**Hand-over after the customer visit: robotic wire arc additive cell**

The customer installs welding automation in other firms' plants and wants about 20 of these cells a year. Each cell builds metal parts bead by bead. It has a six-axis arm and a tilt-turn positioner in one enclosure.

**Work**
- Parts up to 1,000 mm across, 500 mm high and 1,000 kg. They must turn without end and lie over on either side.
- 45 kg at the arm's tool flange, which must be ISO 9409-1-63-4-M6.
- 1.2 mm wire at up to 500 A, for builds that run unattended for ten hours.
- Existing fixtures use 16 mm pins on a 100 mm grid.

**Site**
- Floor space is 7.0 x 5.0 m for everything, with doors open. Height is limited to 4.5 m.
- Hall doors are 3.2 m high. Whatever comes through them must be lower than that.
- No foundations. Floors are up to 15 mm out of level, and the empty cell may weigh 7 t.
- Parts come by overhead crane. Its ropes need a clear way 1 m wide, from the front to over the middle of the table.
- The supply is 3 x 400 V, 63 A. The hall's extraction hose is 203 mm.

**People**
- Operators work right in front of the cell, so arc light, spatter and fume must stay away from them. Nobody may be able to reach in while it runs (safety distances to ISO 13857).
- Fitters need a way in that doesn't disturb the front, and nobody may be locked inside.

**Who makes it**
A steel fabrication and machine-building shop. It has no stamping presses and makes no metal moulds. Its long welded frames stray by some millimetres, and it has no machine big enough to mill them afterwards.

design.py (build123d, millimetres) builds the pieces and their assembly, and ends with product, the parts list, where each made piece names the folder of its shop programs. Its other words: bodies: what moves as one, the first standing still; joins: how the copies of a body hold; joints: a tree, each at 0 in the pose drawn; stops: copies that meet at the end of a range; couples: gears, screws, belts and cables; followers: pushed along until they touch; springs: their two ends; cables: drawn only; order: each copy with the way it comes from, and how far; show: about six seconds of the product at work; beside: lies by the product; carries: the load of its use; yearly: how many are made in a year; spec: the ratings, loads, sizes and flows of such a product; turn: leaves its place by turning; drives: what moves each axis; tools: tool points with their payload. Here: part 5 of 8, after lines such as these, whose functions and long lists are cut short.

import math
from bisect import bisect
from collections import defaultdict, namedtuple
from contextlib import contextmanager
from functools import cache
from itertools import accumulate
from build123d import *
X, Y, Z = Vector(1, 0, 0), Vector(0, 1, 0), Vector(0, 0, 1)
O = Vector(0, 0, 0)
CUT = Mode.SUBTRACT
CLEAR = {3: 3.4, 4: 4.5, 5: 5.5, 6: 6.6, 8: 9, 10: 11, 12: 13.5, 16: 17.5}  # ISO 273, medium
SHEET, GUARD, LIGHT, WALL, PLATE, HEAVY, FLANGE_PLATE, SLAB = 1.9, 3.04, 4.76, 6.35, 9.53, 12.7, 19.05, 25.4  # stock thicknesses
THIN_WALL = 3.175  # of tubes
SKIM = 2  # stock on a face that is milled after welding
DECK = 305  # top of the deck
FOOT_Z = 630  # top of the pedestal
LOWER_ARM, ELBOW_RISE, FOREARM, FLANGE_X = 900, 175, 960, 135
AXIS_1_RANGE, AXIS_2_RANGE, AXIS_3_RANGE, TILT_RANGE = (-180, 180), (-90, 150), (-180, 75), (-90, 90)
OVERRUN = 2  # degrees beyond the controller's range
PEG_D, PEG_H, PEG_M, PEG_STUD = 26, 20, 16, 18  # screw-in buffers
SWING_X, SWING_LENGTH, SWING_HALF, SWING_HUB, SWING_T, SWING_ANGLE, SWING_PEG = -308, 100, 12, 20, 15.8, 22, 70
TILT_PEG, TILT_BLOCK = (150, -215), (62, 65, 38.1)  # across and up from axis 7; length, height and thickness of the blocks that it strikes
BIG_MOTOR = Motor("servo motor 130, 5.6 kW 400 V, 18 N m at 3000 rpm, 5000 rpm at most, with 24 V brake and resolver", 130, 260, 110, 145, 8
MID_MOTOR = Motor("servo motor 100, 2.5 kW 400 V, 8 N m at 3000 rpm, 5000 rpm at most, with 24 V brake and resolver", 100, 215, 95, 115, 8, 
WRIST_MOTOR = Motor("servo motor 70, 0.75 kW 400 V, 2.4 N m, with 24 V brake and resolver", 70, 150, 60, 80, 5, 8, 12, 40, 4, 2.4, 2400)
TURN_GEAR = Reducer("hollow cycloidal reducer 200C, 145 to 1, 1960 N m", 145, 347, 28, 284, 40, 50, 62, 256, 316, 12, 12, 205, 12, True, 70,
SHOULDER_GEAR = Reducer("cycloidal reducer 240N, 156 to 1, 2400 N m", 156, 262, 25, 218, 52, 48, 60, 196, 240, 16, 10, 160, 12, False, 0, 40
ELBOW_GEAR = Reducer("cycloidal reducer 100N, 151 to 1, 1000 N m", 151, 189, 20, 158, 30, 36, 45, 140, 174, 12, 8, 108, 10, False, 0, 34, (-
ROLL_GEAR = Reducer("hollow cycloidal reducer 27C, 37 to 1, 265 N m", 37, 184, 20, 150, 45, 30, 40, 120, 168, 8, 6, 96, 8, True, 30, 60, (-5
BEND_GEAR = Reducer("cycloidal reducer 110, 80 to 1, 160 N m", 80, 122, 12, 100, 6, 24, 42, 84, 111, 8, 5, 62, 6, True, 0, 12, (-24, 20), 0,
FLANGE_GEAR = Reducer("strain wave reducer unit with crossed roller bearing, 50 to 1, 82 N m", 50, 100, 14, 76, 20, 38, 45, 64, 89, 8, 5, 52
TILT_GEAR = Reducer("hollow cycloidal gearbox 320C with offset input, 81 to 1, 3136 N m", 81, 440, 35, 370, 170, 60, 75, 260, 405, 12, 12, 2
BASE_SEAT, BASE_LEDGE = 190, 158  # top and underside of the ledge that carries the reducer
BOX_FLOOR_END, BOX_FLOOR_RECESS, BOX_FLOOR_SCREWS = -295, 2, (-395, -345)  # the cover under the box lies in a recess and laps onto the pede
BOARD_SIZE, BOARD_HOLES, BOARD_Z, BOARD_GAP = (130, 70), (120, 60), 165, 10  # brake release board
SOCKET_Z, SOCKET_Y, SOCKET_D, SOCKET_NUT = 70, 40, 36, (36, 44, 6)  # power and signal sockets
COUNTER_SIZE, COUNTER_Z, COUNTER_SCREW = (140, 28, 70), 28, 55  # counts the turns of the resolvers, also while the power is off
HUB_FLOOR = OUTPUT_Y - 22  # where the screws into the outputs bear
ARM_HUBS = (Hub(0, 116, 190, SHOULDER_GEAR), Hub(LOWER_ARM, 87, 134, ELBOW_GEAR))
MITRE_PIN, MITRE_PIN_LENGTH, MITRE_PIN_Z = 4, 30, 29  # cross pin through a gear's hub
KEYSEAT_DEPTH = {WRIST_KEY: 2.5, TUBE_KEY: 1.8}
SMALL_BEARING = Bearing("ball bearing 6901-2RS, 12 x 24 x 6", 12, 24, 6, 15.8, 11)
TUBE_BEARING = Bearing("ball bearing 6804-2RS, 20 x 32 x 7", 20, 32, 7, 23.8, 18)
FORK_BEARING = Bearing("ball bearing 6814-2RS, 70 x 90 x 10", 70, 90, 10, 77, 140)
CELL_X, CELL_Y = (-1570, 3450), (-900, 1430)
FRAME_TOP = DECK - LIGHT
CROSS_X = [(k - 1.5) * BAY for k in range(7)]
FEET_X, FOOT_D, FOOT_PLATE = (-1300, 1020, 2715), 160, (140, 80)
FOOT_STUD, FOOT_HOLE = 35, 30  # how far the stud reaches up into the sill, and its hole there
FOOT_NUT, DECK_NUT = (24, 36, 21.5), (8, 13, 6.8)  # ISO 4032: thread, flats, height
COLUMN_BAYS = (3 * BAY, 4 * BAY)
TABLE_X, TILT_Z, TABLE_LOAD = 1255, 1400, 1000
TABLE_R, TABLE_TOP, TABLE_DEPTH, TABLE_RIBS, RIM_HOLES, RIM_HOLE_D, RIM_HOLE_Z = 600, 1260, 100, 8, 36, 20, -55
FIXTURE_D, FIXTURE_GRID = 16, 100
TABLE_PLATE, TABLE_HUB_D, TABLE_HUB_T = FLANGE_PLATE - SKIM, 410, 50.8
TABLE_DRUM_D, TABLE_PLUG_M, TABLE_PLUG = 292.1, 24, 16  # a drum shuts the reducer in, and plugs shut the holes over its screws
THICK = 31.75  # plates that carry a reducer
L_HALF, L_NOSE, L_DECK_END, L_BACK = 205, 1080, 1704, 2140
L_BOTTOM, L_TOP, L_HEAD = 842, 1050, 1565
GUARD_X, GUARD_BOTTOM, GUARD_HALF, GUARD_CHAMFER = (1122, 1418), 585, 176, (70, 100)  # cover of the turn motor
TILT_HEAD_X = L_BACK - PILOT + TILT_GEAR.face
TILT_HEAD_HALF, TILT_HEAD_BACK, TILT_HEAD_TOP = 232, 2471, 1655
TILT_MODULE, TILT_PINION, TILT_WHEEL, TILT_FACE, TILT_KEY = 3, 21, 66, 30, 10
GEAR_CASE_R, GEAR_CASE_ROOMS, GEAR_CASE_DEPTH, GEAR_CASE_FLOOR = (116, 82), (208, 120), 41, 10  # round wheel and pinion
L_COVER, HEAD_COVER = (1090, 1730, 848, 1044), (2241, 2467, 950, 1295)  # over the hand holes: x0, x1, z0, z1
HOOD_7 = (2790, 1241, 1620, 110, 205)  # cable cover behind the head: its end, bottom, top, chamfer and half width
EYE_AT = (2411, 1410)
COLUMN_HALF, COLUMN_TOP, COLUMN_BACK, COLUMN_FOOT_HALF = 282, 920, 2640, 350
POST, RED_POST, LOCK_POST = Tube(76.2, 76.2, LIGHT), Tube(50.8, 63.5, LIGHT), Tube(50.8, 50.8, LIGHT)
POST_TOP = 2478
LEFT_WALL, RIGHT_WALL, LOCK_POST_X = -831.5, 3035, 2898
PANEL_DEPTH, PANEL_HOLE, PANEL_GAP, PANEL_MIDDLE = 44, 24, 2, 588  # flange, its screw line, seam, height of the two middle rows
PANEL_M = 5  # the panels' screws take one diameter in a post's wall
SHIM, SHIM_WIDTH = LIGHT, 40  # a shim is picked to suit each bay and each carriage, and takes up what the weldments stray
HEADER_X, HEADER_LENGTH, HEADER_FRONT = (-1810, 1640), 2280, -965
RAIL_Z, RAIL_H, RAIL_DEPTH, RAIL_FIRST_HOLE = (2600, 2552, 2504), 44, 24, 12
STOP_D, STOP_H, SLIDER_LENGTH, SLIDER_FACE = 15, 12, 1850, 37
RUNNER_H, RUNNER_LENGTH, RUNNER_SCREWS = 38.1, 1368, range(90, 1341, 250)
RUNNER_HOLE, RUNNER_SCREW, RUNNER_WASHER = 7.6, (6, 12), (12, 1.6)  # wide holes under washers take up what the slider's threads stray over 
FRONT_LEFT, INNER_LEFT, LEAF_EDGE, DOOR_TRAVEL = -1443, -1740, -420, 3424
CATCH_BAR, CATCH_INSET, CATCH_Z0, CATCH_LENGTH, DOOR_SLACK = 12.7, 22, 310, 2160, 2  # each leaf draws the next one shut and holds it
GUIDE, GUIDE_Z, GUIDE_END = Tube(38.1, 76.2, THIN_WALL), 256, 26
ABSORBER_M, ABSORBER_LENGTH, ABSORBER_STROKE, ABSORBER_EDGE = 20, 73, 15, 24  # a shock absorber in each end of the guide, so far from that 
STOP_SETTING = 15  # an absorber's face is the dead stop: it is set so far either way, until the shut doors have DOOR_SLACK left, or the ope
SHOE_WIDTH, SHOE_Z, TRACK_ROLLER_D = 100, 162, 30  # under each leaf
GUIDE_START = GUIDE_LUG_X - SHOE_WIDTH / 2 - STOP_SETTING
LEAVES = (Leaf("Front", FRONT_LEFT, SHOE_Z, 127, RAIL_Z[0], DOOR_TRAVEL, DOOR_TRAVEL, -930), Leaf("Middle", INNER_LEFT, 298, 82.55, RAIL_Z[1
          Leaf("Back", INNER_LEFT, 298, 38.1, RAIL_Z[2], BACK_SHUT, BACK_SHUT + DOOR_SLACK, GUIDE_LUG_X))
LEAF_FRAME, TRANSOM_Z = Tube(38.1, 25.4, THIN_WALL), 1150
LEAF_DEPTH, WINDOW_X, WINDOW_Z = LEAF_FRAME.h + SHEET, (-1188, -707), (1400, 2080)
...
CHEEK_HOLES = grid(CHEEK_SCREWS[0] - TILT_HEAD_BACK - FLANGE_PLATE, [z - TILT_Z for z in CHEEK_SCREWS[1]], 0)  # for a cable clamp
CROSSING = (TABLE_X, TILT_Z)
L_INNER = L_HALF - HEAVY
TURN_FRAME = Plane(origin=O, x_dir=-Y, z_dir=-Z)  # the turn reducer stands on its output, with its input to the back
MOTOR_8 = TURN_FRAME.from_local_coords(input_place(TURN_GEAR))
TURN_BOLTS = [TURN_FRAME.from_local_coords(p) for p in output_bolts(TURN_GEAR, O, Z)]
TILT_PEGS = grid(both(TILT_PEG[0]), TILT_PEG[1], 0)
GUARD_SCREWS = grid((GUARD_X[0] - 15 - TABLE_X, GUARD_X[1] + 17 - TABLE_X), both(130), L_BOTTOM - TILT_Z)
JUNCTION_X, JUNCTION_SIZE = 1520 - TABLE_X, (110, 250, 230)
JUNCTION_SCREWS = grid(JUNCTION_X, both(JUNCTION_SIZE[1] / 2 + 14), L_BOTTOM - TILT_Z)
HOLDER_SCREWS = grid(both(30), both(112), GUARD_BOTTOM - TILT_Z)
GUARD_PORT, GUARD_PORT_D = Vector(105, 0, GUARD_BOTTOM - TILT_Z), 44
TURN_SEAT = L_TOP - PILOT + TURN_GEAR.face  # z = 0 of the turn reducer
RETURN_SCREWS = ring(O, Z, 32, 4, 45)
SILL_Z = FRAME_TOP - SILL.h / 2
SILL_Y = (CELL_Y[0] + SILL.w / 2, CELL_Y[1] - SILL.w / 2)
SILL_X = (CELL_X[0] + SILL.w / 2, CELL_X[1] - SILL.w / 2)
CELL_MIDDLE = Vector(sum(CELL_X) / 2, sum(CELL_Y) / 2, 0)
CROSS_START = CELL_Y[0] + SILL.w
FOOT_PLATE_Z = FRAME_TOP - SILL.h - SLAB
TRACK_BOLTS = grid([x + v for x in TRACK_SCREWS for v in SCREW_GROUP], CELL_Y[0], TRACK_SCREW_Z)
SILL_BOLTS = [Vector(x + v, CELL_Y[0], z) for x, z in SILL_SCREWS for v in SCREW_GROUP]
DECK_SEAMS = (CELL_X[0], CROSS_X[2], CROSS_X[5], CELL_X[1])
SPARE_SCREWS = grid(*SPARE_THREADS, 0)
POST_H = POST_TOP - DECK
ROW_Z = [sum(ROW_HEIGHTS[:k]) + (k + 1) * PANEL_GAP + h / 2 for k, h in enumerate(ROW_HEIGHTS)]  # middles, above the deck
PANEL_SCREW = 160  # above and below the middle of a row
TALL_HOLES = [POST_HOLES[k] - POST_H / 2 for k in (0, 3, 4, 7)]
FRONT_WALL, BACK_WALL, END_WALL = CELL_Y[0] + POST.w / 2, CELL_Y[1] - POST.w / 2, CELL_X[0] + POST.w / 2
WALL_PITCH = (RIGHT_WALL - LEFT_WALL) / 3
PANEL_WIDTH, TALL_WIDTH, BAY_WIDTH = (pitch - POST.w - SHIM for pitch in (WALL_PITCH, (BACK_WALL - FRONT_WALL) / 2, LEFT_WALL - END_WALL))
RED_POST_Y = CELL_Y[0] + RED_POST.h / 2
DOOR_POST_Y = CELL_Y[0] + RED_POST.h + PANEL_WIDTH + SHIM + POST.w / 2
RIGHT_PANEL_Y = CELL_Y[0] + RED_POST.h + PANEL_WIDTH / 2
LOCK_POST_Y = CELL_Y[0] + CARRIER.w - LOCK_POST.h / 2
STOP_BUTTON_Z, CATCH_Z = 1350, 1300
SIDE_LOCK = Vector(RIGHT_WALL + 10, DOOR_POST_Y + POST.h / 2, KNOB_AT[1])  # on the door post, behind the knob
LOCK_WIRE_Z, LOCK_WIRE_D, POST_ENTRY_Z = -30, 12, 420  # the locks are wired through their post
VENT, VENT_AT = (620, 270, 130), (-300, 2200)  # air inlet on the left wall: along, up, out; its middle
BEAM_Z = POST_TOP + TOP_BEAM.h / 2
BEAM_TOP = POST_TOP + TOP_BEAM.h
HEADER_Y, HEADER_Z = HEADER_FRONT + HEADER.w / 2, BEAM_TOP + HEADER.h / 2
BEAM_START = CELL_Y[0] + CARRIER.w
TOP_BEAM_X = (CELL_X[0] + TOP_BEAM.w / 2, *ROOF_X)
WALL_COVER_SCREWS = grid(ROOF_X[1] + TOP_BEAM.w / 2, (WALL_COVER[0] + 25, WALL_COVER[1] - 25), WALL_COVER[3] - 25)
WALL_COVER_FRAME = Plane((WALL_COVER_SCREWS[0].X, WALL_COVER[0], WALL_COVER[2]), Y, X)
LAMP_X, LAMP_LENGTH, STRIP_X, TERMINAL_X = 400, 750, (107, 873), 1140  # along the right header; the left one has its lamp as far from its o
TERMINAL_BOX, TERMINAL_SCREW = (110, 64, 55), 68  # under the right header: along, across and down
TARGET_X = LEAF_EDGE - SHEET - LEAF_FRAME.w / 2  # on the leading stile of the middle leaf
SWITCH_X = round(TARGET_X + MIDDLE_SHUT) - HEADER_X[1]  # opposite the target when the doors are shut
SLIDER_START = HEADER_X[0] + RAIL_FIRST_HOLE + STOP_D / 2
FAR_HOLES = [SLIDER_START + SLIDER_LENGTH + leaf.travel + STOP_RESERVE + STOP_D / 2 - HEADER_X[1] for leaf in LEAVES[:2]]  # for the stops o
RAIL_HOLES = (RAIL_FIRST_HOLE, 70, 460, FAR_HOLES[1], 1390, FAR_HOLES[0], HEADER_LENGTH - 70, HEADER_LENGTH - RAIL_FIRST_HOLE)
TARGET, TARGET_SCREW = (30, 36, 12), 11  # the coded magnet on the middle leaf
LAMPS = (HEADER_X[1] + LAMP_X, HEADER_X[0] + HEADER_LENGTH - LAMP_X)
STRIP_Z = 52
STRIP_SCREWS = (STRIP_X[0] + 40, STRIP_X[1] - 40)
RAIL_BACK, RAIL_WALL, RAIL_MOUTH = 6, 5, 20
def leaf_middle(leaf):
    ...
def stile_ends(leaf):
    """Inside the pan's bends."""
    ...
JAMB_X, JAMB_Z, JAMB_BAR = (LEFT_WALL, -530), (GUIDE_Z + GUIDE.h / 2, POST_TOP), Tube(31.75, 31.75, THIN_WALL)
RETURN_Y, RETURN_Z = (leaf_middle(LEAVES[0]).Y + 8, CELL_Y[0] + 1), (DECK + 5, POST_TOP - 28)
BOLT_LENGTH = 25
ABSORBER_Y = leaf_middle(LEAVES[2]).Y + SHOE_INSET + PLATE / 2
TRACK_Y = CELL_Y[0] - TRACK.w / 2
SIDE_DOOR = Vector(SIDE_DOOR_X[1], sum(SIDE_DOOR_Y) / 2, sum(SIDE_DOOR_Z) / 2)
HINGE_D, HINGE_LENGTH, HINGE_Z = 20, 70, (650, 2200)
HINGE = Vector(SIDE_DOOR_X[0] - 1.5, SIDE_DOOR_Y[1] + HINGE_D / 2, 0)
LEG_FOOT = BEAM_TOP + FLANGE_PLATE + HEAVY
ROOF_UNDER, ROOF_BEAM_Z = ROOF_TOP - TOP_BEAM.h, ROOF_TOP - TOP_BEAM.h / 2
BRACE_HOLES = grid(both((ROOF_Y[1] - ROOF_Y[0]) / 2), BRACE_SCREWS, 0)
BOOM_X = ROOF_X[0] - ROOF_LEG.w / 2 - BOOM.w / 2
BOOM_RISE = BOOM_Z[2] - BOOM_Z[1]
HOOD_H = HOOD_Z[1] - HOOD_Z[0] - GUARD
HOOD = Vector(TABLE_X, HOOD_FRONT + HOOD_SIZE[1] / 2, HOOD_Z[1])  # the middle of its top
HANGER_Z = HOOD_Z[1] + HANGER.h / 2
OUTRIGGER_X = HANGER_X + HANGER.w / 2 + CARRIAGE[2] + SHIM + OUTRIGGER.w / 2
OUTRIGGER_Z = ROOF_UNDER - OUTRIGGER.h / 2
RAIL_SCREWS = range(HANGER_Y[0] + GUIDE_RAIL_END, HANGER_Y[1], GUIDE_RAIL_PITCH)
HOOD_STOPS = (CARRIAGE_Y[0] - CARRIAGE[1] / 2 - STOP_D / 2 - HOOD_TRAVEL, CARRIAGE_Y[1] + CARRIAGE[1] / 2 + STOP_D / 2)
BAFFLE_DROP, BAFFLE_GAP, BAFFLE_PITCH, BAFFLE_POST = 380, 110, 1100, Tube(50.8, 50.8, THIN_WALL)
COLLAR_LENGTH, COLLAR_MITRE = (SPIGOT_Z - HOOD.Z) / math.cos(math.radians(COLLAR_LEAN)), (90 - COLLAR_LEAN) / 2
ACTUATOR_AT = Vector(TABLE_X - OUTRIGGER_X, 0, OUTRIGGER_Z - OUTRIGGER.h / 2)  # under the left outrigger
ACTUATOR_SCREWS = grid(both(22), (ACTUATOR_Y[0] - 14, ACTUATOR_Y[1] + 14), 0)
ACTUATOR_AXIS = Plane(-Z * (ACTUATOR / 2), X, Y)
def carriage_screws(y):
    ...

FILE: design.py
def make_control_cabinet():
    """The middle of its plinth is the origin; its doors look toward -x."""
    w, d, h = CABINET_SIZE
    with BuildPart() as cabinet:
        block(*both(w / 2), *both(d / 2), 0, h, 8)
        block(*both(250), *both(d / 2 + 40), 0, 5, 6)
        for y0, y1 in ((15 - d / 2, -3), (3, d / 2 - 15)):
            prism(rectangle(y0, y1, 110, h - 20, 6), -w / 2 - 18, -w / 2, Plane.YZ)
            prism(rectangle((y0 + y1) / 2 - 110, (y0 + y1) / 2 + 110, 200, 420, 10), -w / 2 - 30, -w / 2 - 18, Plane.YZ)
        prism(rectangle(25, 55, 950, 1110, 8), -w / 2 - 40, -w / 2 - 18, Plane.YZ)
        holes(grid(both(220), both(d / 2 + 22), 0), -Z, CLEAR[8], 5)
    return cabinet.part


# ---------------------------------------------------------------- torch service station: the post's axis is x = y = 0, and the case's underside is z = 0
STATION_CASE_X = -55


def make_station_plate():
    with BuildPart() as plate:
        prism(centred(240, 240, 12), 0, PLATE)
        holes(grid(both(100), both(100), 0), -Z, CLEAR[8], PLATE)
    return plate.part


def make_station_post():
    with BuildPart() as post:
        member(STATION_POST, Z, STATION_Z - DECK - 2 * PLATE)
    return post.part


def make_station_case():
    w, d, h = STATION_CASE
    with BuildPart() as case:
        block(STATION_CASE_X - w / 2, STATION_CASE_X + w / 2, *both(d / 2), 0, h, 24)
        holes(grid(both(100), both(100), 0), -Z, 8, 16)
    return case.part


def make_station_cleaner():
    """Beam, reamer with its clamp, and wire cutter."""
    h = STATION_CASE[2]
    with BuildPart() as cleaner:
        block(-230, 900, -50, 50, h, h + 100, 6)
        block(-215, -80, -110, -50, h, h + 85, 8)
        rod(120, h + 100, h + 290, Plane((50, -20, 0)), edge=8)
        block(-85, 150, -75, 45, h + 240, h + 315, 10)
        for x in (-60, 20, 125):
            rod(40, h + 315, h + 440, Plane((x, -20, 0)), edge=4)
        block(-60, 125, -35, -5, h + 385, h + 415)
        block(125, 175, -70, 20, h + 100, h + 240, 6)
    return cleaner.part


def make_station_changer():
    """Contact tip changer and the rack for spare necks."""
    low = STATION_CASE[2] + 100
    with BuildPart() as changer:
        block(300, 460, -45, 45, low, low + 100, 6)
        block(250, 500, -115, 60, low + 90, low + 415, 10)
        block(290, 600, -60, 90, low + 200, low + 495, 10)
        for x in (310, 370, 440):
            block(x, x + 14, -115, -107, low + 110, low + 400, mode=CUT)
        block(455, 900, -45, 0, low + 62, low + 84, 4)
        for x in (740, 885):
            rod(20, low + 80, low + 155, Plane((x, -22, 0)), edge=3)
    return changer.part


def make_station_guard():
    low = STATION_CASE[2] + 100
    with BuildPart() as guard:
        block(600, 640, -50, 80, low + 310, low + 495, 8)
    return guard.part


def make_station_cup():
    with BuildPart() as cup:
        block(-70, 70, -22, 22, 0, 62, 10)
    return cup.part


def make_station_sprayer():
    low = STATION_CASE[2] + 100
    with BuildPart() as sprayer:
        block(505, 600, -110, -10, low + 84, low + 200, 14)
    return sprayer.part


# ---------------------------------------------------------------- electrical fittings of the arm
def make_socket():
    """Panel socket with its plug; the panel's face is z = 0."""
    with BuildPart() as socket:
        turned([(0, -22), (SOCKET_D / 2, -22), (SOCKET_D / 2, 0), (25, 0), (25, 5), (20, 5), (20, 16), (26, 16), (26, 44), (21, 48), (21, 84), (14, 96), (0, 96)])
    return socket.part


def make_turn_counter():
    """In the coordinates of the connector plate."""
    w, h, d = COUNTER_SIZE
    with BuildPart() as counter:
        block(*both(w / 2), COUNTER_Z - h / 2, COUNTER_Z + h / 2, -d, 0, 4)
        holes(COUNTER_SCREWS, Z, 4, 10)
    return counter.part


def make_standoff():
    with BuildPart() as standoff:
        with BuildSketch():
            RegularPolygon(2.75, 6, major_radius=False)
            Circle(1.5, mode=CUT)
        extrude(amount=BOARD_GAP)
    return standoff.part


def make_brake_board():
    with BuildPart() as board:
        prism(centred(*BOARD_SIZE), 0, 1.6)
        holes(BOARD_SCREWS, -Z, 3.2, 1.6)
    return board.part


def make_dowel(d, length):
    with BuildPart() as pin:
        rod(d, 0, length, edge=0.6)
    return pin.part


# ================================================================ putting it together
PLACES, BODIES = defaultdict(list), defaultdict(list)
JOINS, ORDER, JOINTS, COUPLES, DRIVES, STOPS, FOLLOWERS = [], [], [], [], [], [], []
links, benches = [("frame", Location())], [ORDER]


def located(place):
    return place if isinstance(place, Location) else Location(place)


def numbers(vector):
    return [round(v, 4) + 0 for v in vector]


def point(at):
    return numbers((links[-1][1] * Location(Vector(at))).position)


def heading(way):
    return numbers(Vector(point(way)) - Vector(point(O)))


def upright(at, way):
    """The plane through a point whose normal is way and whose y points up."""
    return Plane(Vector(at), Z.cross(way), way)


def quarter(at, turns):
    return Location(Vector(at), (0, 0, 90 * turns))


@contextmanager
def link(body, origin=O):
    """What is put inside belongs to this body, and is placed from this origin."""
    links.append((body, located(origin)))
    yield
    links.pop()


@contextmanager
def aside(name, come, travel):
    """What is put inside is built on a bench, and then brought as one."""
    steps = []
    benches.append(steps)
    yield
    benches.pop()
    benches[-1].append({"group": name, "steps": steps})
    step(["@" + name], come, travel)


def copy(kind, place, body=None, **joins):
    PLACES[kind].append(links[-1][1] * located(place))
    name = f"{kind}-{len(PLACES[kind])}"
    BODIES[body or links[-1][0]].append(name)
    for how, others in joins.items():
        JOINS.extend([name, other, how] for other in ([others] if isinstance(others, str) else others))
    return name


def step(names, come=Z, travel=60):
    benches[-1].append({"put": names, "from": heading(come), "travel": travel} if benches[-1] else {"put": names})
    return names


def put(kind, place=O, come=Z, travel=60, body=None, **joins):
    return step([copy(kind, place, body, **joins)], come, travel)[0]


def unit(kinds, place, come=Z, travel=60):
    """The parts of one bought unit."""
    return step([copy(kind, place) for kind in kinds], come, travel)


def screws(points, way, m, length, head="Cap", body=None, travel=None):
    """The points lie under the heads, on the face whose normal is way."""
    return step([copy(f"{head} screw M{m}x{length}", plane(p, way), body) for p in points], way, travel or length + 2)


def on(frame, points, lift=0):
    return [frame.from_local_coords(Vector(p) + Z * lift) for p in points]


def joint(name, fixed, moves, at, axis, span=None, kind="hinge", **more):
    JOINTS.append({"name": name, "type": kind, "on": fixed, "moves": moves, "at": point(at), "axis": heading(axis), **({"range": list(span)} if span else {}), **more})


def spinner(body, fixed, frame):
    """A shaft that turns all round; its joint has the name of its body."""
    joint(body, fixed, body, frame.origin, frame.z_dir)


def couple(follows, drive, pair, **how):
    COUPLES.append({"follows": follows, "drive": drive, "between": list(pair), **how})


def stop(name, at, *pair):
    STOPS.append({"joint": name, "at": at, "between": list(pair)})


def pushed(name, *copies):
    """The first copy stays where it is until one of the others moves it on."""
    FOLLOWERS.append({"joint": name, "between": list(copies), "pushed": True})


MOTOR_NAMES = {BIG_MOTOR: "Big motor", MID_MOTOR: "Elbow motor", WRIST_MOTOR: "Wrist motor"}
GEAR_NAMES = {TURN_GEAR: "Turn reducer", SHOULDER_GEAR: "Shoulder reducer", ELBOW_GEAR: "Elbow reducer", ROLL_GEAR: "Roll reducer", BEND_GEAR: "Bend reducer", FLANGE_GEAR: "Flange reducer", TILT_GEAR: "Tilt reducer"}
BEARING_NAMES = {SMALL_BEARING: "Shaft bearing", TUBE_BEARING: "Tube bearing", FORK_BEARING: "Fork bearing", IDLER_BEARING: "Idler bearing"}
MOTOR_SCREW = {BIG_MOTOR: 25, MID_MOTOR: 25, WRIST_MOTOR: 16}
CASE_SCREW = {TURN_GEAR: 45, SHOULDER_GEAR: 40, ELBOW_GEAR: 35, ROLL_GEAR: 30, BEND_GEAR: 25, FLANGE_GEAR: 25, TILT_GEAR: 60}
CARRIER_SCREW = {TURN_GEAR: 110, ROLL_GEAR: 90, BEND_GEAR: 50, TILT_GEAR: 140}
PLUGS = {}  # of each axis: the body that carries its motor, the mouth of the socket, and the way in


def motor_frame(at, shaft, plug):
    return Plane(Vector(at), plug.cross(shaft), shaft)


def servo(axis, motor, frame, rotor, travel=None, turn=0):
    """Stator, rotor, brake and resolver. turn: how the rotor stands."""
    kind = MOTOR_NAMES[motor]
    PLUGS[axis] = (links[-1][0], point(frame.from_local_coords(motor_plug(motor))), heading(frame.z_dir))
    return step([copy(f"{kind} stator", frame), copy(f"{kind} rotor", frame.location * Rot(0, 0, turn), rotor), copy(f"{kind} brake", frame), copy(f"{kind} resolver", frame)], -frame.z_dir, travel or motor.shaft_length + 10)


def bolt_motor(motor, frame, travel=None):
    screws(on(frame, motor_bolts(motor, O, Z), -motor.ear), -frame.z_dir, motor.m, MOTOR_SCREW[motor], travel=travel)


def reducer(gear, frame, case, output, shaft, key=None, come=1):
    """Case, seal, output and input, each on its own body. key: the way that the input's keyway looks."""
    kind, inlet = GEAR_NAMES[gear], Plane(frame.from_local_coords(input_place(gear)), key or frame.x_dir, frame.z_dir)
    parts = [copy(f"{kind} case", frame, case), copy(f"{kind} seal", frame, case), copy(f"{kind} output", frame, output), copy(f"{kind} input", inlet, shaft)]
    back_seal = [copy(f"{kind} seal", frame.location * Location(Z * (gear.top - gear.depth), (180, 0, 0)), case)] if gear is TURN_GEAR else []
    step(parts + back_seal, frame.z_dir * come, max(gear.depth, -gear.input_z[0]) + 20)
    return parts


def bolt_case(gear, frame, body=None, side=1):
    screws(on(frame, case_bolts(gear, O, Z), gear.flange * (side > 0)), frame.z_dir * side, gear.m, CASE_SCREW[gear], body=body)


def bolt_carrier(gear, frame, body):
    screws(on(frame, output_bolts(gear, O, Z), output_screw_level(gear)), -frame.z_dir, gear.out_m, CARRIER_SCREW[gear], body=body)


def bearing(size, frame, come, inner, outer=None, seat=(), shaft=(), travel=20):
    kind = BEARING_NAMES[size]
    return step([copy(f"{kind} outer ring", frame, outer, press=seat), copy(f"{kind} inner ring", frame, inner, press=shaft)], come, travel)


def cross_pin(gear_frame, gear, body):
    """Through the hub of a mitre gear and its shaft."""
    return put("Gear pin", plane(gear_frame.from_local_coords((-MITRE_PIN_LENGTH / 2, 0, MITRE_PIN_Z)), gear_frame.x_dir), gear_frame.x_dir, 40, body, press=gear)


def lay_key(kind, key, shaft, frame, body):
    put(kind, Plane(frame.from_local_coords(X * (shaft / 2 - KEYSEAT_DEPTH[key])), frame.y_dir, frame.x_dir), frame.x_dir, 10, body)


def press(*pair):
    JOINS.append([*pair, "press"])


def drive(axis, motor, gear, parts, speed, stage=1, efficiency=0.85, **more):
    """What the motor gives through its gearing, or the reducer bears if that is less."""
    geared = motor.torque * gear.ratio * stage * efficiency
    bears = float(gear.name.split(", ")[-1].split()[0])
    DRIVES.append({"joint": axis, "by": parts[:2], "rated": round(min(geared, bears)), "peak": round(min(3 * geared, 2.5 * bears)), "speed": speed, "brake": True, **more})


def meshing(toward, teeth, other_teeth, other_turn=0):
    """The turn of a wheel that meshes with another one, which lies toward that angle."""
    return toward + (0.5 + (toward + 180 - other_turn) * other_teeth / 360) * 360 / teeth


# ---------------------------------------------------------------- the welded shell
def build_base():
    corners = [(SILL_X[0], SILL_Y[0]), (SILL_X[1], SILL_Y[0]), (SILL_X[1], SILL_Y[1]), (SILL_X[0], SILL_Y[1])]
    front = put("Sill", (*corners[0], SILL_Z))
    right = put("End sill", quarter((*corners[1], SILL_Z), 1), travel=200, weld=front)
    back = put("Sill", quarter((*corners[2], SILL_Z), 2), travel=200, weld=right)
    left = put("End sill", quarter((*corners[3], SILL_Z), 3), travel=200, weld=[front, back])
    cross = [put("Cross member", (x, CROSS_START, SILL_Z), travel=200, weld=[front, back]) for x in CROSS_X]
    put("Arm pad", Z * FRAME_TOP, weld=cross[1:3])
    for k, x in enumerate(COLUMN_BAYS):
        put("Column pad", (x, 0, FRAME_TOP), weld=cross[4 + k:6 + k])
    for sill, y in zip((front, back), SILL_Y):
        for x in FEET_X:
            put("Foot plate", (x, y, FOOT_PLATE_Z), -Z, weld=sill)
            with aside(f"foot {len(PLACES['Foot plate'])}", -Z, SLAB + FOOT_STUD + 10):
                put("Levelling foot", (x, y, 0))
                put("Foot nut", (x, y, FOOT_PLATE_Z - FOOT_NUT[2]))
    decks = [put(f"{name} deck", (sum(DECK_SEAMS[k:k + 2]) / 2, CELL_MIDDLE.Y, DECK), weld=[front, back, *under])
             for k, (name, under) in enumerate((("Left", [left, *cross[:3]]), ("Middle", cross[2:6]), ("Right", [right, *cross[5:]])))]
    guide = put("Door guide", (GUIDE_START, CELL_Y[0] - GUIDE.w / 2, GUIDE_Z), -Y, weld=front)
    for x, way in ((GUIDE_END, X), (GUIDE_START - HEAVY, -X)):
        put("Guide end", upright((x, CELL_Y[0], GUIDE_Z), X), way, weld=guide)
    with aside("floor track", -Y, 160):
        put("Floor track", Plane((TRACK_X[0], TRACK_Y, TRACK_TOP), X, -Z))
        step([copy("Track block", (x, TRACK_Y, TRACK_SCREW_Z)) for x in TRACK_SCREWS], -Z)
    screws(shifted(TRACK_BOLTS, -Y * TRACK.w), -Y, 8, 45, "Button")
    screws(SILL_BOLTS, -Y, 8, 10, "Button")
    screws(shifted(SPARE_SCREWS, Z * DECK), Z, 6, 8, "Button")
    return lambda x: decks[bisect(DECK_SEAMS, x) - 1]


def build_posts(deck_at):
    post = lambda kind, x, y: put(kind, (x, y, DECK), weld=deck_at(x))
    back_row = [post("Post", x, BACK_WALL) for x in (END_WALL, *(LEFT_WALL + k * WALL_PITCH for k in range(4)))]
    front_row = [post("Post", x, FRONT_WALL) for x in (END_WALL, LEFT_WALL)]
    left_middle = post("Post", LEFT_WALL, CELL_MIDDLE.Y)
    door_post = post("Door post", RIGHT_WALL, DOOR_POST_Y)
    right_row = [post("Corner post", RIGHT_WALL, RED_POST_Y), post("Lock post", LOCK_POST_X, LOCK_POST_Y)]
    jamb = put("Door jamb", upright((JAMB_X[0], CELL_Y[0], JAMB_Z[0]), -Y), -Y, weld=[front_row[1], "Door guide-1"])
    put("Jamb bar", (JAMB_X[1] - JAMB_BAR.w / 2, CELL_Y[0] - WALL - JAMB_BAR.h / 2, JAMB_Z[0]), -Y, weld=jamb)
    back = put("Back beam", (CELL_X[0], BACK_WALL, BEAM_Z), weld=back_row)
    carriers = [put("Rail carrier", (x, FRONT_WALL, BEAM_Z), weld=row) for x, row in zip(HEADER_X, (front_row, right_row))]
    beams = [put("Top beam", (x, BEAM_START, BEAM_Z), travel=170, weld=[back, *under]) for x, under in zip(TOP_BEAM_X, (carriers[:1], [carriers[0], left_middle], [carriers[1], door_post]))]
    for x, beam in zip(ROOF_X, beams[1:]):
        for y in ROOF_Y:
            put("Roof pad", (x, y, BEAM_TOP), weld=beam)
    for x, carrier, under in zip(HEADER_X, carriers, (beams[:2], beams[2:])):
        header = put("Header", (x, HEADER_Y, HEADER_Z), weld=[carrier, *under])
        for end, way in ((x, -X), (x + HEADER_LENGTH, X)):
            put("Header cap", upright((end, HEADER_Y, HEADER_Z), way), way, weld=header)
            put("Carrier cap", upright((end, FRONT_WALL, BEAM_Z), way), way, weld=carrier)
    return back_row[-1]


def put_shim(middle, way, width):
    """Against the right post of a bay, seen from way."""
    right = Z.cross(way)
    put("Panel shim", upright(Vector(*middle, DECK + POST_H / 2) + right * ((width - SHIM) / 2), right), way, 80)


def hang_panel(kind, middle, way, width, heights, fit_out=None):
    """The middle lies between two posts, and the smooth side looks toward way."""
    face = upright(Vector(middle) + way * PANEL_HOLE - Z.cross(way) * (SHIM / 2), way)
    if fit_out:
        with aside(kind.lower(), way, 80):
            fit_out(put(kind, face))
    else:
        put(kind, face, way, 80)
    for side, length in ((-1, 8), (1, 12)):
        screws(on(face, grid(side * (width / 2 - SHEET), heights, -PANEL_HOLE)), face.x_dir * -side, PANEL_M, length, "Button")
        benches[-1][-1] = {"put": benches[-1][-1]["put"], "path": [numbers(face.x_dir * (-90 * side)), numbers(way * -210)]}


def fit_feeder(_):
    unit(["Feeder body", "Feeder lid"], FEEDER, X)
    screws(on(FEEDER, grid(both(200), both(160), -SHEET)), -X, 8, 16)


def fit_inlet(panel_name):
    put("Inlet hood", upright((LEFT_WALL + PANEL_HOLE + VENT[2], *VENT_AT), X), X, weld=panel_name)


ROWS = list(zip(("Low panel", "Wall panel", "Wall panel", "Low panel"), ROW_Z))


def build_walls():
    bay = (RIGHT_WALL, RIGHT_PANEL_Y + SHIM / 2)
    put_shim(bay, X, PANEL_WIDTH)
    for k, (kind, z) in enumerate(ROWS):
        hang_panel("Feeder panel" if k == 2 else kind, (*bay, DECK + z), X, PANEL_WIDTH, both(PANEL_SCREW), fit_feeder if k == 2 else None)
    put("Wall cover", WALL_COVER_FRAME, X)
    screws(shifted(WALL_COVER_SCREWS, X * GUARD), X, 6, 12, "Button")
    for bay in (((END_WALL + LEFT_WALL) / 2, y) for y in (FRONT_WALL, BACK_WALL)):
        put_shim(bay, -Y, BAY_WIDTH)
        hang_panel("Bay panel", (*bay, DECK + POST_H / 2), -Y, BAY_WIDTH, TALL_HOLES)
    for kind, y, fit_out in (("Inlet panel", FRONT_WALL, fit_inlet), ("Tall panel", BACK_WALL, None)):
        bay = (LEFT_WALL, (y + CELL_MIDDLE.Y) / 2)
        put_shim(bay, X, TALL_WIDTH)
        hang_panel(kind, (*bay, DECK + POST_H / 2), X, TALL_WIDTH, TALL_HOLES, fit_out)
    for bay in ((LEFT_WALL + (k + 0.5) * WALL_PITCH, BACK_WALL) for k in range(3)):
        put_shim(bay, -Y, PANEL_WIDTH)
        for kind, z in ROWS:
            hang_panel(kind, (*bay, DECK + z), -Y, PANEL_WIDTH, both(PANEL_SCREW))

def build_leaf(leaf):
    """Pan, frame and what is welded to them. Gives the copies that meet other leaves or a stop."""
    middle, low, meets = leaf_middle(leaf), stile_ends(leaf)[0], {}
    frame_y, back = middle.Y + SHEET + LEAF_FRAME.h / 2, middle.Y + LEAF_DEPTH
    runner_name = put(f"{leaf.name} runner", (SLIDER_START, CELL_Y[0] - SLIDER_FACE - leaf.runner / 2, leaf.rail))
    pan = put(f"{leaf.name} leaf", upright(middle, -Y), -Z, weld=runner_name)
    stile_x = (leaf.left + SHEET + LEAF_FRAME.w / 2, LEAF_EDGE - SHEET - LEAF_FRAME.w / 2)
    stiles = [put(f"{leaf.name} stile", (x, frame_y, low), Y, weld=pan) for x in stile_x]
    for z in (*(bottom + SHEET + LEAF_FRAME.w / 2 for bottom in sorted({leaf.bottom, LEAVES[1].bottom})), TRANSOM_Z):  # each leaf has one opposite the deck's edge
        put("Short transom" if leaf.name == "Front" else "Long transom", (stile_x[0] + LEAF_FRAME.w / 2, frame_y, z), Y, weld=[pan, *stiles])
    meets["shoe"] = put("Guide lug" if leaf.name == "Back" else f"{leaf.name} shoe", (leaf.shoe, TRACK_Y, SHOE_Z), -Z, weld=pan)
    if leaf.name != "Back":
        meets["hook"] = put("Catch bar", (leaf.left + CATCH_INSET - CATCH_BAR / 2, back + CATCH_BAR / 2, CATCH_Z0), Y, weld=stiles[0])
    if leaf.name != "Front":
        meets["catch"] = put("Catch bar", (LEAF_EDGE - CATCH_INSET + CATCH_BAR / 2, middle.Y - CATCH_BAR / 2, CATCH_Z0), -Y, weld=pan)
    else:
        strip = put("Leaf return", upright((LEAF_EDGE, sum(RETURN_Y) / 2, sum(RETURN_Z) / 2), X), X, weld=pan)
        for z in LOCK_Z:
            put("Lock tongue", upright((LEAF_EDGE + GUARD, CELL_Y[0] - sum(LOCK_SLOT) / 2, z), -Y), X, weld=strip)
    put("Window", upright((sum(WINDOW_X) / 2, middle.Y + SHEET, sum(WINDOW_Z) / 2), -Y), Y, glue=pan)
    if leaf.name == "Middle":
        target = upright((TARGET_X, back, RAIL_Z[2]), Y)
        put("Switch target", target, Y)
        screws(on(target, grid(0, both(TARGET_SCREW), TARGET[2] - 5)), Y, 4, 12)
    return meets


def guard_lock(frame, **more):
    body = f"lock bolt {len(PLACES['Guard lock']) + 1}"
    parts = step([copy("Guard lock", frame), copy("Lock bolt", frame, body)], frame.z_dir)
    screws(on(frame, grid(0, both(60), 4)), frame.z_dir, 6, 10)
    joint(body, "frame", body, frame.from_local_coords((BOLT_X, 0, LOCK_SLOT[0] - BOLT_LENGTH / 2)), frame.z_dir, (0, BOLT_THROW), "slide", holds_by=parts, **more)
    for at in (0, BOLT_THROW):
        stop(body, at, *parts)


def fit_absorber(name, x, way, out):
    """In the end of the guide that looks toward way. out: how far its rod stands out while the doors are open."""
    face = plane(Vector(x, ABSORBER_Y, GUIDE_Z) - way * STOP_SETTING, way)
    with aside(name, way, ABSORBER_LENGTH):
        parts = step([copy("Shock absorber", face), copy("Absorber rod", face.offset(-out), name)])
        put("Absorber nut", face.offset(STOP_SETTING + HEAVY), way)
    joint(name, "frame", name, face.origin + way * (ABSORBER_STROKE / 2), way, (out - ABSORBER_STROKE, out), "slide")
    for at in (out - ABSORBER_STROKE, out):
        stop(name, at, *parts)
    FOLLOWERS.append({"joint": name, "between": [parts[1], "Guide lug-1"], "toward": -1})


def build_doors(hinge_post):
    fit_absorber("shutting absorber", GUIDE_END, X, ABSORBER_STROKE)
    fit_absorber("opening absorber", GUIDE_START, -X, 0)
    behind, catch_bar, shut = "frame", None, {}
    for leaf, far_hole in zip(LEAVES[::-1], (None, *FAR_HOLES[::-1])):
        body, rails = f"{leaf.name.lower()} door", [upright((x, CELL_Y[0], leaf.rail), -Y) for x in HEADER_X[:2 if far_hole else 1]]
        stop_holes = (RAIL_FIRST_HOLE, far_hole)
        for rail, stop_hole in zip(rails, stop_holes):
            put("Door rail", rail, -Y)
            screws(on(rail, grid([x for x in RAIL_HOLES if x != stop_hole], 0, RAIL_BACK)), -Y, 6, 12, "Sunk")
        face = upright((SLIDER_START, CELL_Y[0], leaf.rail), -Y)
        with link(body):
            slider = put("Door slider", face, -X, SLIDER_LENGTH + 40)
        ends = [put("End stop", Plane(rail.from_local_coords((x, 0, RAIL_BACK)), X, -Y), -Y, 40) for rail, x in zip(rails, stop_holes)]
        with link(body):
            with aside(body, -Y, 200):
                meets = build_leaf(leaf)
            step([copy("Runner screw", plane(p, -Y)) for p in on(face, grid(RUNNER_SCREWS, 0, SLIDER_FACE + THIN_WALL))], -Y, leaf.runner + RUNNER_SCREW[1])
        shut[body] = leaf.shut - sum(shut.values())  # a leaf's travel counts from the one behind it, whose catch bar it meets
        travel, *pair = (leaf.travel, meets["shoe"], "Shock absorber-1") if behind == "frame" else (shut[body], meets["hook"], catch_bar)
        joint(body, behind, body, face.from_local_coords((SLIDER_LENGTH / 2, 0, RAIL_DEPTH / 2)), X, (0, travel), "slide")
        stop(body, 0, slider, ends[0])
        stop(body, travel, *pair)
        behind, catch_bar = body, meets.get("catch")
    for leaf in LEAVES:  # the rollers are pushed in from the end of the track
        with link(f"{leaf.name.lower()} door"):
            put("Track roller", (leaf.shoe, TRACK_Y, SHOE_Z), -X, leaf.shoe - TRACK_X[0] + 40)
            screws([Vector(leaf.shoe, TRACK_Y, SHOE_Z - PLATE)], -Z, 10, 25)
    for z in LOCK_Z:
        guard_lock(upright((RIGHT_WALL, CELL_Y[0], z), -Y), after=shut)
    guard_lock(upright(SIDE_LOCK, Y))
    catch = upright((RIGHT_WALL + POST.w / 2, DOOR_POST_Y, CATCH_Z), X)
    magnet = put("Door catch", catch, X)
    screws(on(catch, grid(0, both(60), 4)), X, 6, 10)
    for z in HINGE_Z:
        put("Hinge pin half", HINGE + Z * z, Y, weld=hinge_post)
    with link("side door"), aside("side door", Z, 60):
        door = put("Side door", upright(SIDE_DOOR, X))
        for z in HINGE_Z:
            put("Hinge socket half", HINGE + Z * z, Y, weld=door)
        put("Side tongue", upright((SIDE_DOOR.X - SHEET, SIDE_LOCK.Y + sum(LOCK_SLOT) / 2, SIDE_LOCK.Z), Y), -X, weld=door)
        put("Door knob", upright((SIDE_DOOR.X, *KNOB_AT), X), X)
        screws([Vector(SIDE_DOOR.X - SHEET, *KNOB_AT)], -X, 8, 16)
    benches[-1][-1]["turn"] = {"at": point(HINGE), "axis": heading(Z), "angle": 90}  # it is hung on open, and swung shut
    joint("side door", "frame", "side door", HINGE + Z * HINGE_Z[0], Z, (0, SIDE_DOOR_SWING), lifts_off=True, holds_by=[magnet, door])
    stop("side door", 0, door, magnet)
    stop("side door", SIDE_DOOR_SWING, door, "Back beam-1")


def stop_button(frame, case):
    put("Stop label", frame, frame.z_dir, glue=case)
    put("Stop button", frame, frame.z_dir)


def build_fittings():
    """Lamps and switches."""
    x, under = HEADER_X[1], lambda at: Plane((at, FRONT_WALL, POST_TOP), X, -Z)
    for kind, frame, reach in (*(("Work lamp", under(at), LAMP_LENGTH / 2 - 15) for at in LAMPS), ("Terminal box", under(x + TERMINAL_X), TERMINAL_SCREW),
                               ("Signal lamp", upright((x + sum(STRIP_X) / 2, HEADER_FRONT, HEADER_Z + STRIP_Z), -Y), (STRIP_SCREWS[1] - STRIP_SCREWS[0]) / 2),
                               ("Door switch", upright((x + SWITCH_X, CELL_Y[0], RAIL_Z[2]), -Y), 70)):
        put(kind, frame, frame.z_dir)
        screws(on(frame, grid(both(reach), 0, 4)), frame.z_dir, 6, 10)
    case = upright((LOCK_POST_X, LOCK_POST_Y + LOCK_POST.h / 2, STOP_BUTTON_Z), Y)
    box = put("Stop case", case, Y)
    screws(on(case, grid(0, both(52), 4)), Y, 6, 10)
    stop_button(case.offset(60), box)
    put("Post grommet", plane((RIGHT_WALL - RED_POST.w / 2, RED_POST_Y, POST_ENTRY_Z), -X), -X, 20, press="Corner post-1")
    put("Post grommet", plane((RIGHT_WALL, DOOR_POST_Y, FRAME_TOP), -Z), -Z, 20, press="Right deck-1")


def build_roof():
    with aside("roof frame", Z, 300):
        legs = {}
        for y in ROOF_Y:
            beam = put("Roof beam", (ROOF_X[0] + ROOF_LEG.w / 2, y, ROOF_BEAM_Z))
            for x, inward in zip(ROOF_X, (X, -X)):
                legs[x, y] = leg = put("Roof leg", (x, y, LEG_FOOT), -inward, weld=beam)
                put("Roof foot", (x, y, LEG_FOOT - HEAVY), -Z, weld=leg)
                put("Leg cap", (x, y, ROOF_TOP - GUARD), weld=leg)
                put("Knee", Plane(Vector(x, y, ROOF_UNDER) + inward * (ROOF_LEG.w / 2), inward, inward.cross(Z)), -Z, weld=[leg, beam])
                put("Lifting lug", Plane(Vector(x, y, ROOF_TOP) + inward * LUG_X, inward, inward.cross(Z)), weld=beam)
        for x in ROOF_X:
            pair = [legs[x, y] for y in ROOF_Y]
            put("Roof tie", (x, ROOF_Y[0] + ROOF_LEG.h / 2, ROOF_BEAM_Z), travel=170, weld=pair)
            put("Cross brace", brace := upright((x + ROOF_LEG.w / 2, sum(ROOF_Y) / 2, BRACE_Z), X), X)
            screws(on(brace, BRACE_HOLES, PLATE), X, 10, 20)
        post = put("Boom post", (BOOM_X, BOOM_Y, BOOM_Z[0]), -X, weld=legs[ROOF_X[0], ROOF_Y[0]])
        crank = put("Boom crank", Plane((BOOM_X, BOOM_Y, BOOM_Z[1]), X + Z, Z - X), -Y, 130, weld=post)
        put("Boom jib", Plane((BOOM_X - BOOM_RISE, BOOM_Y, BOOM_Z[2]), Z, -X), -X, weld=crank)
        for name, side in (("Left", -1), ("Right", 1)):
            put(f"{name} outrigger", (TABLE_X + side * OUTRIGGER_X, OUTRIGGER_Y[0], OUTRIGGER_Z), -Z, weld=["Roof beam-1", "Roof beam-2"])
        actuator = step([copy("Hood actuator", ACTUATOR_AT), copy("Actuator rod", ACTUATOR_AT, "hood")], -Z)
        screws(shifted(ACTUATOR_SCREWS, ACTUATOR_AT - Z * 6), -Z, 6, 12, travel=ACTUATOR + 20)
    DRIVES.append({"joint": "hood", "by": actuator, "rated": 1000, "peak": 1500, "speed": 50, "brake": True})
    screws(grid([x + v for x in ROOF_X for v in both(ROOF_BOLTS[0])], [y + v for y in ROOF_Y for v in both(ROOF_BOLTS[1])], LEG_FOOT), Z, 10, 30)


def build_hood():
    middle = HOOD_Z[0] + HOOD_H / 2
    with link("hood"), aside("hood", -Y, 1900):
        top = put("Hood top", HOOD)
        sides = [put("Hood side", upright(Vector(HOOD.X, HOOD.Y, middle) + way * (HOOD_SIZE[0] / 2), way), way, weld=top) for way in (-X, X)]
        for way in (-Y, Y):
            put("Hood end", upright(Vector(HOOD.X, HOOD.Y, middle) + way * (HOOD_SIZE[1] / 2), way), way, weld=[top, *sides])
        posts = [put("Baffle post", HOOD + p, -Z, weld=top) for p in grid(both(BAFFLE_PITCH / 2), both(BAFFLE_PITCH / 2), SHEET - BAFFLE_DROP)]
        put("Baffle", Plane(HOOD - Z * BAFFLE_DROP, X, -Z), -Z, weld=posts)
        collar = Location((HOOD.X, COLLAR_Y, HOOD.Z), (-COLLAR_LEAN, 0, 0))
        put("Duct spigot", collar * Location(Z * COLLAR_LENGTH, (-2 * COLLAR_MITRE, 0, 0)), Y, weld=put("Duct collar", collar, weld=top))
        for way in (-X, X):
            put("Hanger", Plane(Vector(TABLE_X, HANGER_Y[way.X < 0], HANGER_Z) + way * HANGER_X, way, Z), weld=top)
            rail = Plane(Vector(TABLE_X, 0, GUIDE_RAIL_Z) + way * (HANGER_X + HANGER.w / 2), Y, way)
            put("Hood rail", rail, way)
            screws(on(rail, grid(RAIL_SCREWS, 0, GUIDE_RAIL[1] - 9)), way, 6, 20)
            carriages = [put("Hood carriage", rail.location * Pos(y, 0, 0), Y, HANGER_Y[1] - y + CARRIAGE[1], "frame") for y in CARRIAGE_Y]  # run on from the rail's end
            ends = [put("End stop", rail.location * Pos(y, 0, GUIDE_RAIL[1]), way) for y in HOOD_STOPS]
        eye = ACTUATOR_AT + ACTUATOR_AXIS.from_local_coords(Z * ACTUATOR_EYE)
        put("Actuator lug", upright(eye, -Y), -X, weld="Hanger-1")
    screws([eye - Y * HEAVY], -Y, 12, 35, body="hood")
    for way in (-X, X):
        for y in CARRIAGE_Y:
            put("Carriage shim", Plane(Vector(TABLE_X, y, GUIDE_RAIL_Z) + way * (HANGER_X + HANGER.w / 2 + CARRIAGE[2]), Y, way), -Z, 60)
        inside = Vector(TABLE_X, 0, 0) + way * (OUTRIGGER_X - OUTRIGGER.w / 2 + OUTRIGGER.wall)
        screws([p + inside for y in CARRIAGE_Y for p in carriage_screws(y)], way, 6, 16)
    joint("hood", "frame", "hood", rail.from_local_coords((CARRIAGE_Y[0], 0, GUIDE_RAIL[1] / 2)), Y, (0, HOOD_TRAVEL), "slide")
    stop("hood", 0, ends[1], carriages[1])
    stop("hood", HOOD_TRAVEL, ends[0], carriages[0])


# ---------------------------------------------------------------- positioner
def fit_covers(kind, cover, origin, half):
    for way, y in ((-Y, -half), (Y, half + SHEET)):
        frame = upright((origin[0], y, origin[1]), -Y)
        put(kind, frame, way)
        screws(on(frame, cover_screws(cover, origin), SHEET * (way == -Y)), way, 6, 12, "Button")


def fit_plugs(points, way):
    step([copy("Grease plug", plane(p, way)) for p in points], way, 12)


def build_column():
    foot_at = COLUMN_MIDDLE + Z * DECK
    with aside("column", Z, 100):
        foot = put("Column foot", foot_at)
        sides = [put("Column side", upright(foot_at + Y * y, -Y), weld=foot) for y in (HEAVY - COLUMN_HALF, COLUMN_HALF)]
        put("Column front", foot_at, weld=sides)
        back = put("Column back", upright((COLUMN_BACK - HEAVY, 0, (DECK + COLUMN_TOP) / 2), X), X, weld=[foot, *sides])
        put("Column top", COLUMN_MIDDLE + Z * COLUMN_TOP, weld=[back, *sides])
    screws(shifted(COLUMN_BOLTS, Z * (DECK + SLAB)), Z, 16, 55)
    put("Column cover", cover := upright((COLUMN_BACK, 0, HAND_HOLE_Z), X), X)
    screws(on(cover, COLUMN_SCREWS, SHEET), X, 6, 12, "Button")
    with aside("tilt head", Z, 100):
        foot = put("Head foot", (TILT_HEAD_X, 0, COLUMN_TOP))
        front = put("Head front", upright((TILT_HEAD_X, 0, TILT_Z), -X), weld=foot)
        struck = Vector(*TILT_PEG).rotate(Axis.Z, TILT_RANGE[1] + OVERRUN)
        for y in both(TILT_HEAD_HALF - TILT_BLOCK[2] / 2 - 3):
            put("Tilt stop", upright((TILT_HEAD_X - SKIM, y, TILT_Z + struck.Y + PEG_D / 2), -Y), -X, weld=front)
        sides = [put("Head side", upright((TILT_HEAD_BACK, y, TILT_Z), -Y), weld=[foot, front]) for y in both(TILT_HEAD_HALF - FLANGE_PLATE / 2)]
        put("Head roof", (TILT_HEAD_X, 0, TILT_HEAD_TOP - HEAVY), weld=[front, *sides])
        for side, y, way in zip(sides, (-TILT_HEAD_HALF, TILT_HEAD_HALF + PLATE), (-Y, Y)):
            put("Lifting eye", upright((EYE_AT[0], y, EYE_AT[1]), -Y), way, weld=side)
    fit_covers("Head cover", HEAD_COVER, HEAD_ORIGIN, TILT_HEAD_HALF)
    screws(shifted(TILT_HEAD_BOLTS, Z * TILT_HEAD_FLOOR), Z, 16, 50)


def build_positioner():
    crossing, frame = Vector(TABLE_X, 0, TILT_Z), upright((TILT_HEAD_X, 0, TILT_Z), -X)
    gears = Plane(frame.location * Location(input_place(TILT_GEAR) + Z * (TILT_GEAR.input_z[0] + 2), (0, 0, meshing(-90, TILT_WHEEL, TILT_PINION, 90))))
    _, _, output, inlet = reducer(TILT_GEAR, frame, "frame", "cradle", "tilt input", gears.x_dir)
    bolt_case(TILT_GEAR, frame)
    with link("cradle"), aside("L-arm", -X, 60):
        deck = put("L deck", (TABLE_X, 0, L_TOP))
        sides = [put("L side", upright(crossing + Y * y, -Y), way, weld=deck) for y, way in ((-L_INNER, -Y), (L_HALF, Y))]
        flange = put("L flange", upright((L_BACK, 0, TILT_Z), X), X, weld=sides)
        put("L upper skin", crossing, weld=sides)
        put("L lower skin", crossing, -Z, 260, weld=[*sides, deck, flange])
        fit_covers("L cover", L_COVER, CROSSING, L_HALF)
        step([copy("Stop peg", plane(p, X)) for p in on(upright((L_BACK, 0, TILT_Z), X), TILT_PEGS)], X, PEG_STUD + 2)
    bolt_carrier(TILT_GEAR, frame, "cradle")
    joint("tilt", "frame", "cradle", frame.origin, X, TILT_RANGE)

    # axis 7: motor, spur stage, reducer
    back = upright((TILT_HEAD_BACK + FLANGE_PLATE, 0, TILT_Z), X)
    with aside("gear case", X, 80):
        case = put("Gear case", back.offset(-FLANGE_PLATE))
        put("Gear case seal", plane(back.from_local_coords(WHEEL_AT - Z * (FLANGE_PLATE + GEAR_CASE_DEPTH)), X), X, press=case)
    wheel = put("Tilt wheel", gears, X, body="tilt input", press=inlet)
    for p, side in zip(on(back, HEAD_DOWELS, -FLANGE_PLATE - 16), ("Head side-1", "Head side-2")):
        put("Head dowel", plane(p, X), X, press=side)
    put("Head back", back, X)
    screws(on(back, BACK_BOLTS), X, 8, 35)
    screws(on(back, GEAR_CASE_SCREWS), X, 5, 30)
    fit_plugs(on(back, GEAR_CASE_PLUGS), X)
    motor = motor_frame(back.origin - Z * MOTOR_7_DROP, -X, Y)
    with aside("tilt motor", X, 80):
        parts = servo("tilt", BIG_MOTOR, motor, "tilt rotor")
        pinion = put("Tilt pinion", Plane((gears.origin.X, 0, motor.origin.Z), motor.x_dir, -X), -X, body="tilt rotor", press=parts[1])
    bolt_motor(BIG_MOTOR, motor)
    spinner("tilt input", "frame", gears)
    spinner("tilt rotor", "frame", motor)
    couple("tilt input", "tilt", (inlet, output), ratio=TILT_GEAR.ratio, unit=True)
    couple("tilt rotor", "tilt input", (pinion, wheel), ratio=-TILT_WHEEL / TILT_PINION)
    drive("tilt", BIG_MOTOR, TILT_GEAR, parts, 60, TILT_WHEEL / TILT_PINION, 0.82)
    with aside("cable hood", X, 60):
        hood = put("Cable hood", back.origin)
        for y, way in ((GUARD - HOOD_7[4], -Y), (HOOD_7[4], Y)):
            put("Cable hood cheek", cheek := upright(back.origin + Y * y, -Y), way, weld=hood)
            screws(on(cheek, CHEEK_HOLES, GUARD * (way == -Y)), way, 6, 8, "Button")
        put("Hood grommet", plane(back.origin + HOOD_PORT, -Z), -Z, press=hood)
    screws(on(back, CABLE_HOOD_SCREWS, GUARD), X, 6, 16)

    # axis 8: the reducer's case turns with the table
    top_at, frame = Vector(TABLE_X, 0, TABLE_TOP), Plane((TABLE_X, 0, TURN_SEAT), TURN_FRAME.x_dir, TURN_FRAME.z_dir)
    motor = motor_frame(Vector(TABLE_X, 0, L_TOP - THICK) + MOTOR_8, Z, X)
    with link("cradle"):
        parts = servo("turn", BIG_MOTOR, motor, "turn rotor", 260)
        bolt_motor(BIG_MOTOR, motor, 310)
        with aside("motor guard", -Z, 140):
            guard = put("Motor guard", crossing)
            for y, way in ((GUARD - GUARD_HALF, -Y), (GUARD_HALF, Y)):
                put("Motor guard cheek", upright(crossing + Y * y, -Y), way, weld=guard)
            put("Guard grommet", plane(crossing + GUARD_PORT, -Z), -Z, press=guard)
        screws(shifted(GUARD_SCREWS, crossing - Z * LIGHT), -Z, 6, 12)
    with link("table"), aside("table", Z, 620):
        top = put("Table top", top_at)
        for p in grid(both(FIXTURE_GRID / 2), both(FIXTURE_GRID / 2), -TABLE_PLATE):
            put("Table cup", top_at + p, -Z, weld=top)
        drum = put("Table drum", top_at, -Z, weld=top)
        ribs = [put("Table rib", Location(top_at, (0, 0, 360 * k / TABLE_RIBS)) * Plane.XZ.location, -Z, weld=top) for k in range(TABLE_RIBS)]
        for k in (0, 2):
            put("Table rim", quarter(top_at, k), -Z, 100, weld=[top, *ribs[2 * k + 1:2 * k + 4]])
        put("Table hub", frame.origin, -Z, weld=[drum, *ribs])
        case, _, _, inlet = reducer(TURN_GEAR, frame, "table", "cradle", "turn rotor", motor.x_dir)
        bolt_case(TURN_GEAR, frame)
        put("Return shaft", top_at - Z * TABLE_PLATE, -Z, 220)
        screws(shifted(RETURN_SCREWS, top_at), Z, 8, 35, "Sunk")
    with link("cradle"):
        bolt_carrier(TURN_GEAR, frame, "cradle")
        step([copy("Table plug", top_at + p - Z * 0.5, "table") for p in TURN_BOLTS], Z, TABLE_PLUG + 4)
        for k, way in ((0, Y), (2, -Y)):
            unit(["Brush holder", "Brush"], quarter((TABLE_X, 0, GUARD_BOTTOM), k), way)
        screws(shifted(HOLDER_SCREWS, crossing - Z * 6), -Z, 6, 12)
        put("Junction box", (TABLE_X + JUNCTION_X, 0, L_BOTTOM), -Z)
        screws(shifted(JUNCTION_SCREWS, crossing - Z * 4), -Z, 6, 12, travel=270)
    joint("turn", "cradle", "table", frame.origin, Z)
    spinner("turn rotor", "cradle", motor)
    couple("turn rotor", "turn", (inlet, case), ratio=TURN_GEAR.ratio, unit=True)
    drive("turn", BIG_MOTOR, TURN_GEAR, parts, 90)


# ---------------------------------------------------------------- arm
FOOT = Z * FOOT_Z
AXIS_2 = FOOT + SHOULDER
AXIS_3 = AXIS_2 + Z * LOWER_ARM
WRIST = AXIS_3 + AXIS_4 + X * FOREARM
TOOL = WRIST + X * FLANGE_X


def build_arm_foot():
    with aside("pedestal", Z, 100):
        foot = put("Pedestal foot", Z * DECK)
        shells = [put("Pedestal shell", quarter(Z * DECK, k), way, weld=foot) for k, way in ((0, Y), (2, -Y))]
        JOINS.append([*shells, "weld"])
        top = put("Pedestal top", FOOT, weld=shells)
    screws(shifted(PEDESTAL_BOLTS, Z * (DECK + SLAB)), Z, 16, 55)
    for p in BASE_DOWELS:
        put("Base dowel", FOOT + p - Z * 16, press=top)
    frame, motor = Plane(Z * BASE_SEAT), motor_frame(MOTOR_1, -Z, -X)
    with link("frame", FOOT):
        with aside("arm foot", Z, 60):
            put("Arm base")
            pegs = step([copy("Stop peg", p) for p in SWING_PEGS], Z, PEG_STUD + 2)
            lever = put("Stop lever", SWING_PIVOT, body="stop lever")
            put("Lever screw", SWING_PIVOT)
            _, _, output, inlet = reducer(TURN_GEAR, frame, "frame", "turret", "rotor 1", motor.x_dir)
            bolt_case(TURN_GEAR, frame)
            turret = put("Turret", body="turret")
            bolt_carrier(TURN_GEAR, frame, "turret")
            put("Box floor", Z * (BOX_FLOOR_RECESS - SHEET), -Z)
            screws(shifted(FLOOR_SCREWS, -Z * SHEET), -Z, 5, 10, "Button")
        screws(BASE_BOLTS, Z, 16, 50)
        joint("stop lever", "frame", "stop lever", SWING_PIVOT, Z, both(SWING_ANGLE))
        for angle, peg in zip(both(SWING_ANGLE), pegs):
            stop("stop lever", angle, lever, peg)
        pushed("stop lever", lever, turret)
        out = BOX_FACE.z_dir
        with aside("connector plate", out, COUNTER_SIZE[2] + 20):
            put("Connector plate", BOX_FACE)
            step([copy("Standoff", Plane(p, BOX_FACE.x_dir, out)) for p in on(BOX_FACE, BOARD_POSTS, -BOARD_GAP)], -out)
            screws(on(BOX_FACE, BOARD_POSTS, GUARD), out, 3, 6)
            put("Brake release board", BOX_FACE.location * Pos(0, BOARD_Z, -BOARD_GAP - 1.6), -out)
            screws(on(BOX_FACE, BOARD_POSTS, -BOARD_GAP - 1.6), -out, 3, 6)
            for p in SOCKETS:
                put("Socket", BOX_FACE.location * Pos(p + Z * GUARD), out)
                put("Socket nut", BOX_FACE.location * Pos(p - Z * SOCKET_NUT[2]), -out)
            put("Turn counter", BOX_FACE, -out)
            screws(on(BOX_FACE, COUNTER_SCREWS, GUARD), out, 4, 10, "Button")
        screws(on(BOX_FACE, PLATE_SCREWS, GUARD), out, 6, 12, "Button")
    with link("turret", FOOT):
        parts = servo("axis 1", BIG_MOTOR, motor, "rotor 1")
        bolt_motor(BIG_MOTOR, motor)
        joint("axis 1", "frame", "turret", frame.origin, Z, AXIS_1_RANGE)
        spinner("rotor 1", "turret", motor)
    couple("rotor 1", "axis 1", (inlet, output), ratio=TURN_GEAR.ratio, unit=True)
    drive("axis 1", BIG_MOTOR, TURN_GEAR, parts, 175)


def build_shoulder():
    frame, motor = upright(SHOULDER_SEAT, -Y), motor_frame(MOTOR_2, -Y, -X)
    with link("turret", FOOT):
        _, _, output, inlet = reducer(SHOULDER_GEAR, frame, "turret", "lower arm", "rotor 2", motor.x_dir)
        bolt_case(SHOULDER_GEAR, frame)
        parts = servo("axis 2", BIG_MOTOR, motor, "rotor 2")
        bolt_motor(BIG_MOTOR, motor)
        joint("axis 2", "turret", "lower arm", frame.origin, Y, AXIS_2_RANGE)
        spinner("rotor 2", "turret", motor)
    couple("rotor 2", "axis 2", (inlet, output), ratio=SHOULDER_GEAR.ratio, unit=True)
    drive("axis 2", BIG_MOTOR, SHOULDER_GEAR, parts, 175)
    with link("lower arm", AXIS_2):
        with aside("lower arm", -Y, 60):
            put("Lower arm")
            step([copy("Stop peg", plane(p, Y)) for p in ARM_PEGS], Y, PEG_STUD + 2)
        close_hub(ARM_HUBS[0], "Shoulder cover")


def close_hub(hub, cover):
    screws(output_bolts(hub.gear, Vector(0, HUB_FLOOR, hub.z), Y), -Y, hub.gear.out_m, 40)
    put(cover, upright((0, ARM_OUTER, hub.z), -Y), -Y)
    screws(hub_cover_screws(hub, Vector(0, ARM_OUTER - GUARD, hub.z), Y), -Y, 5, 10, "Button")
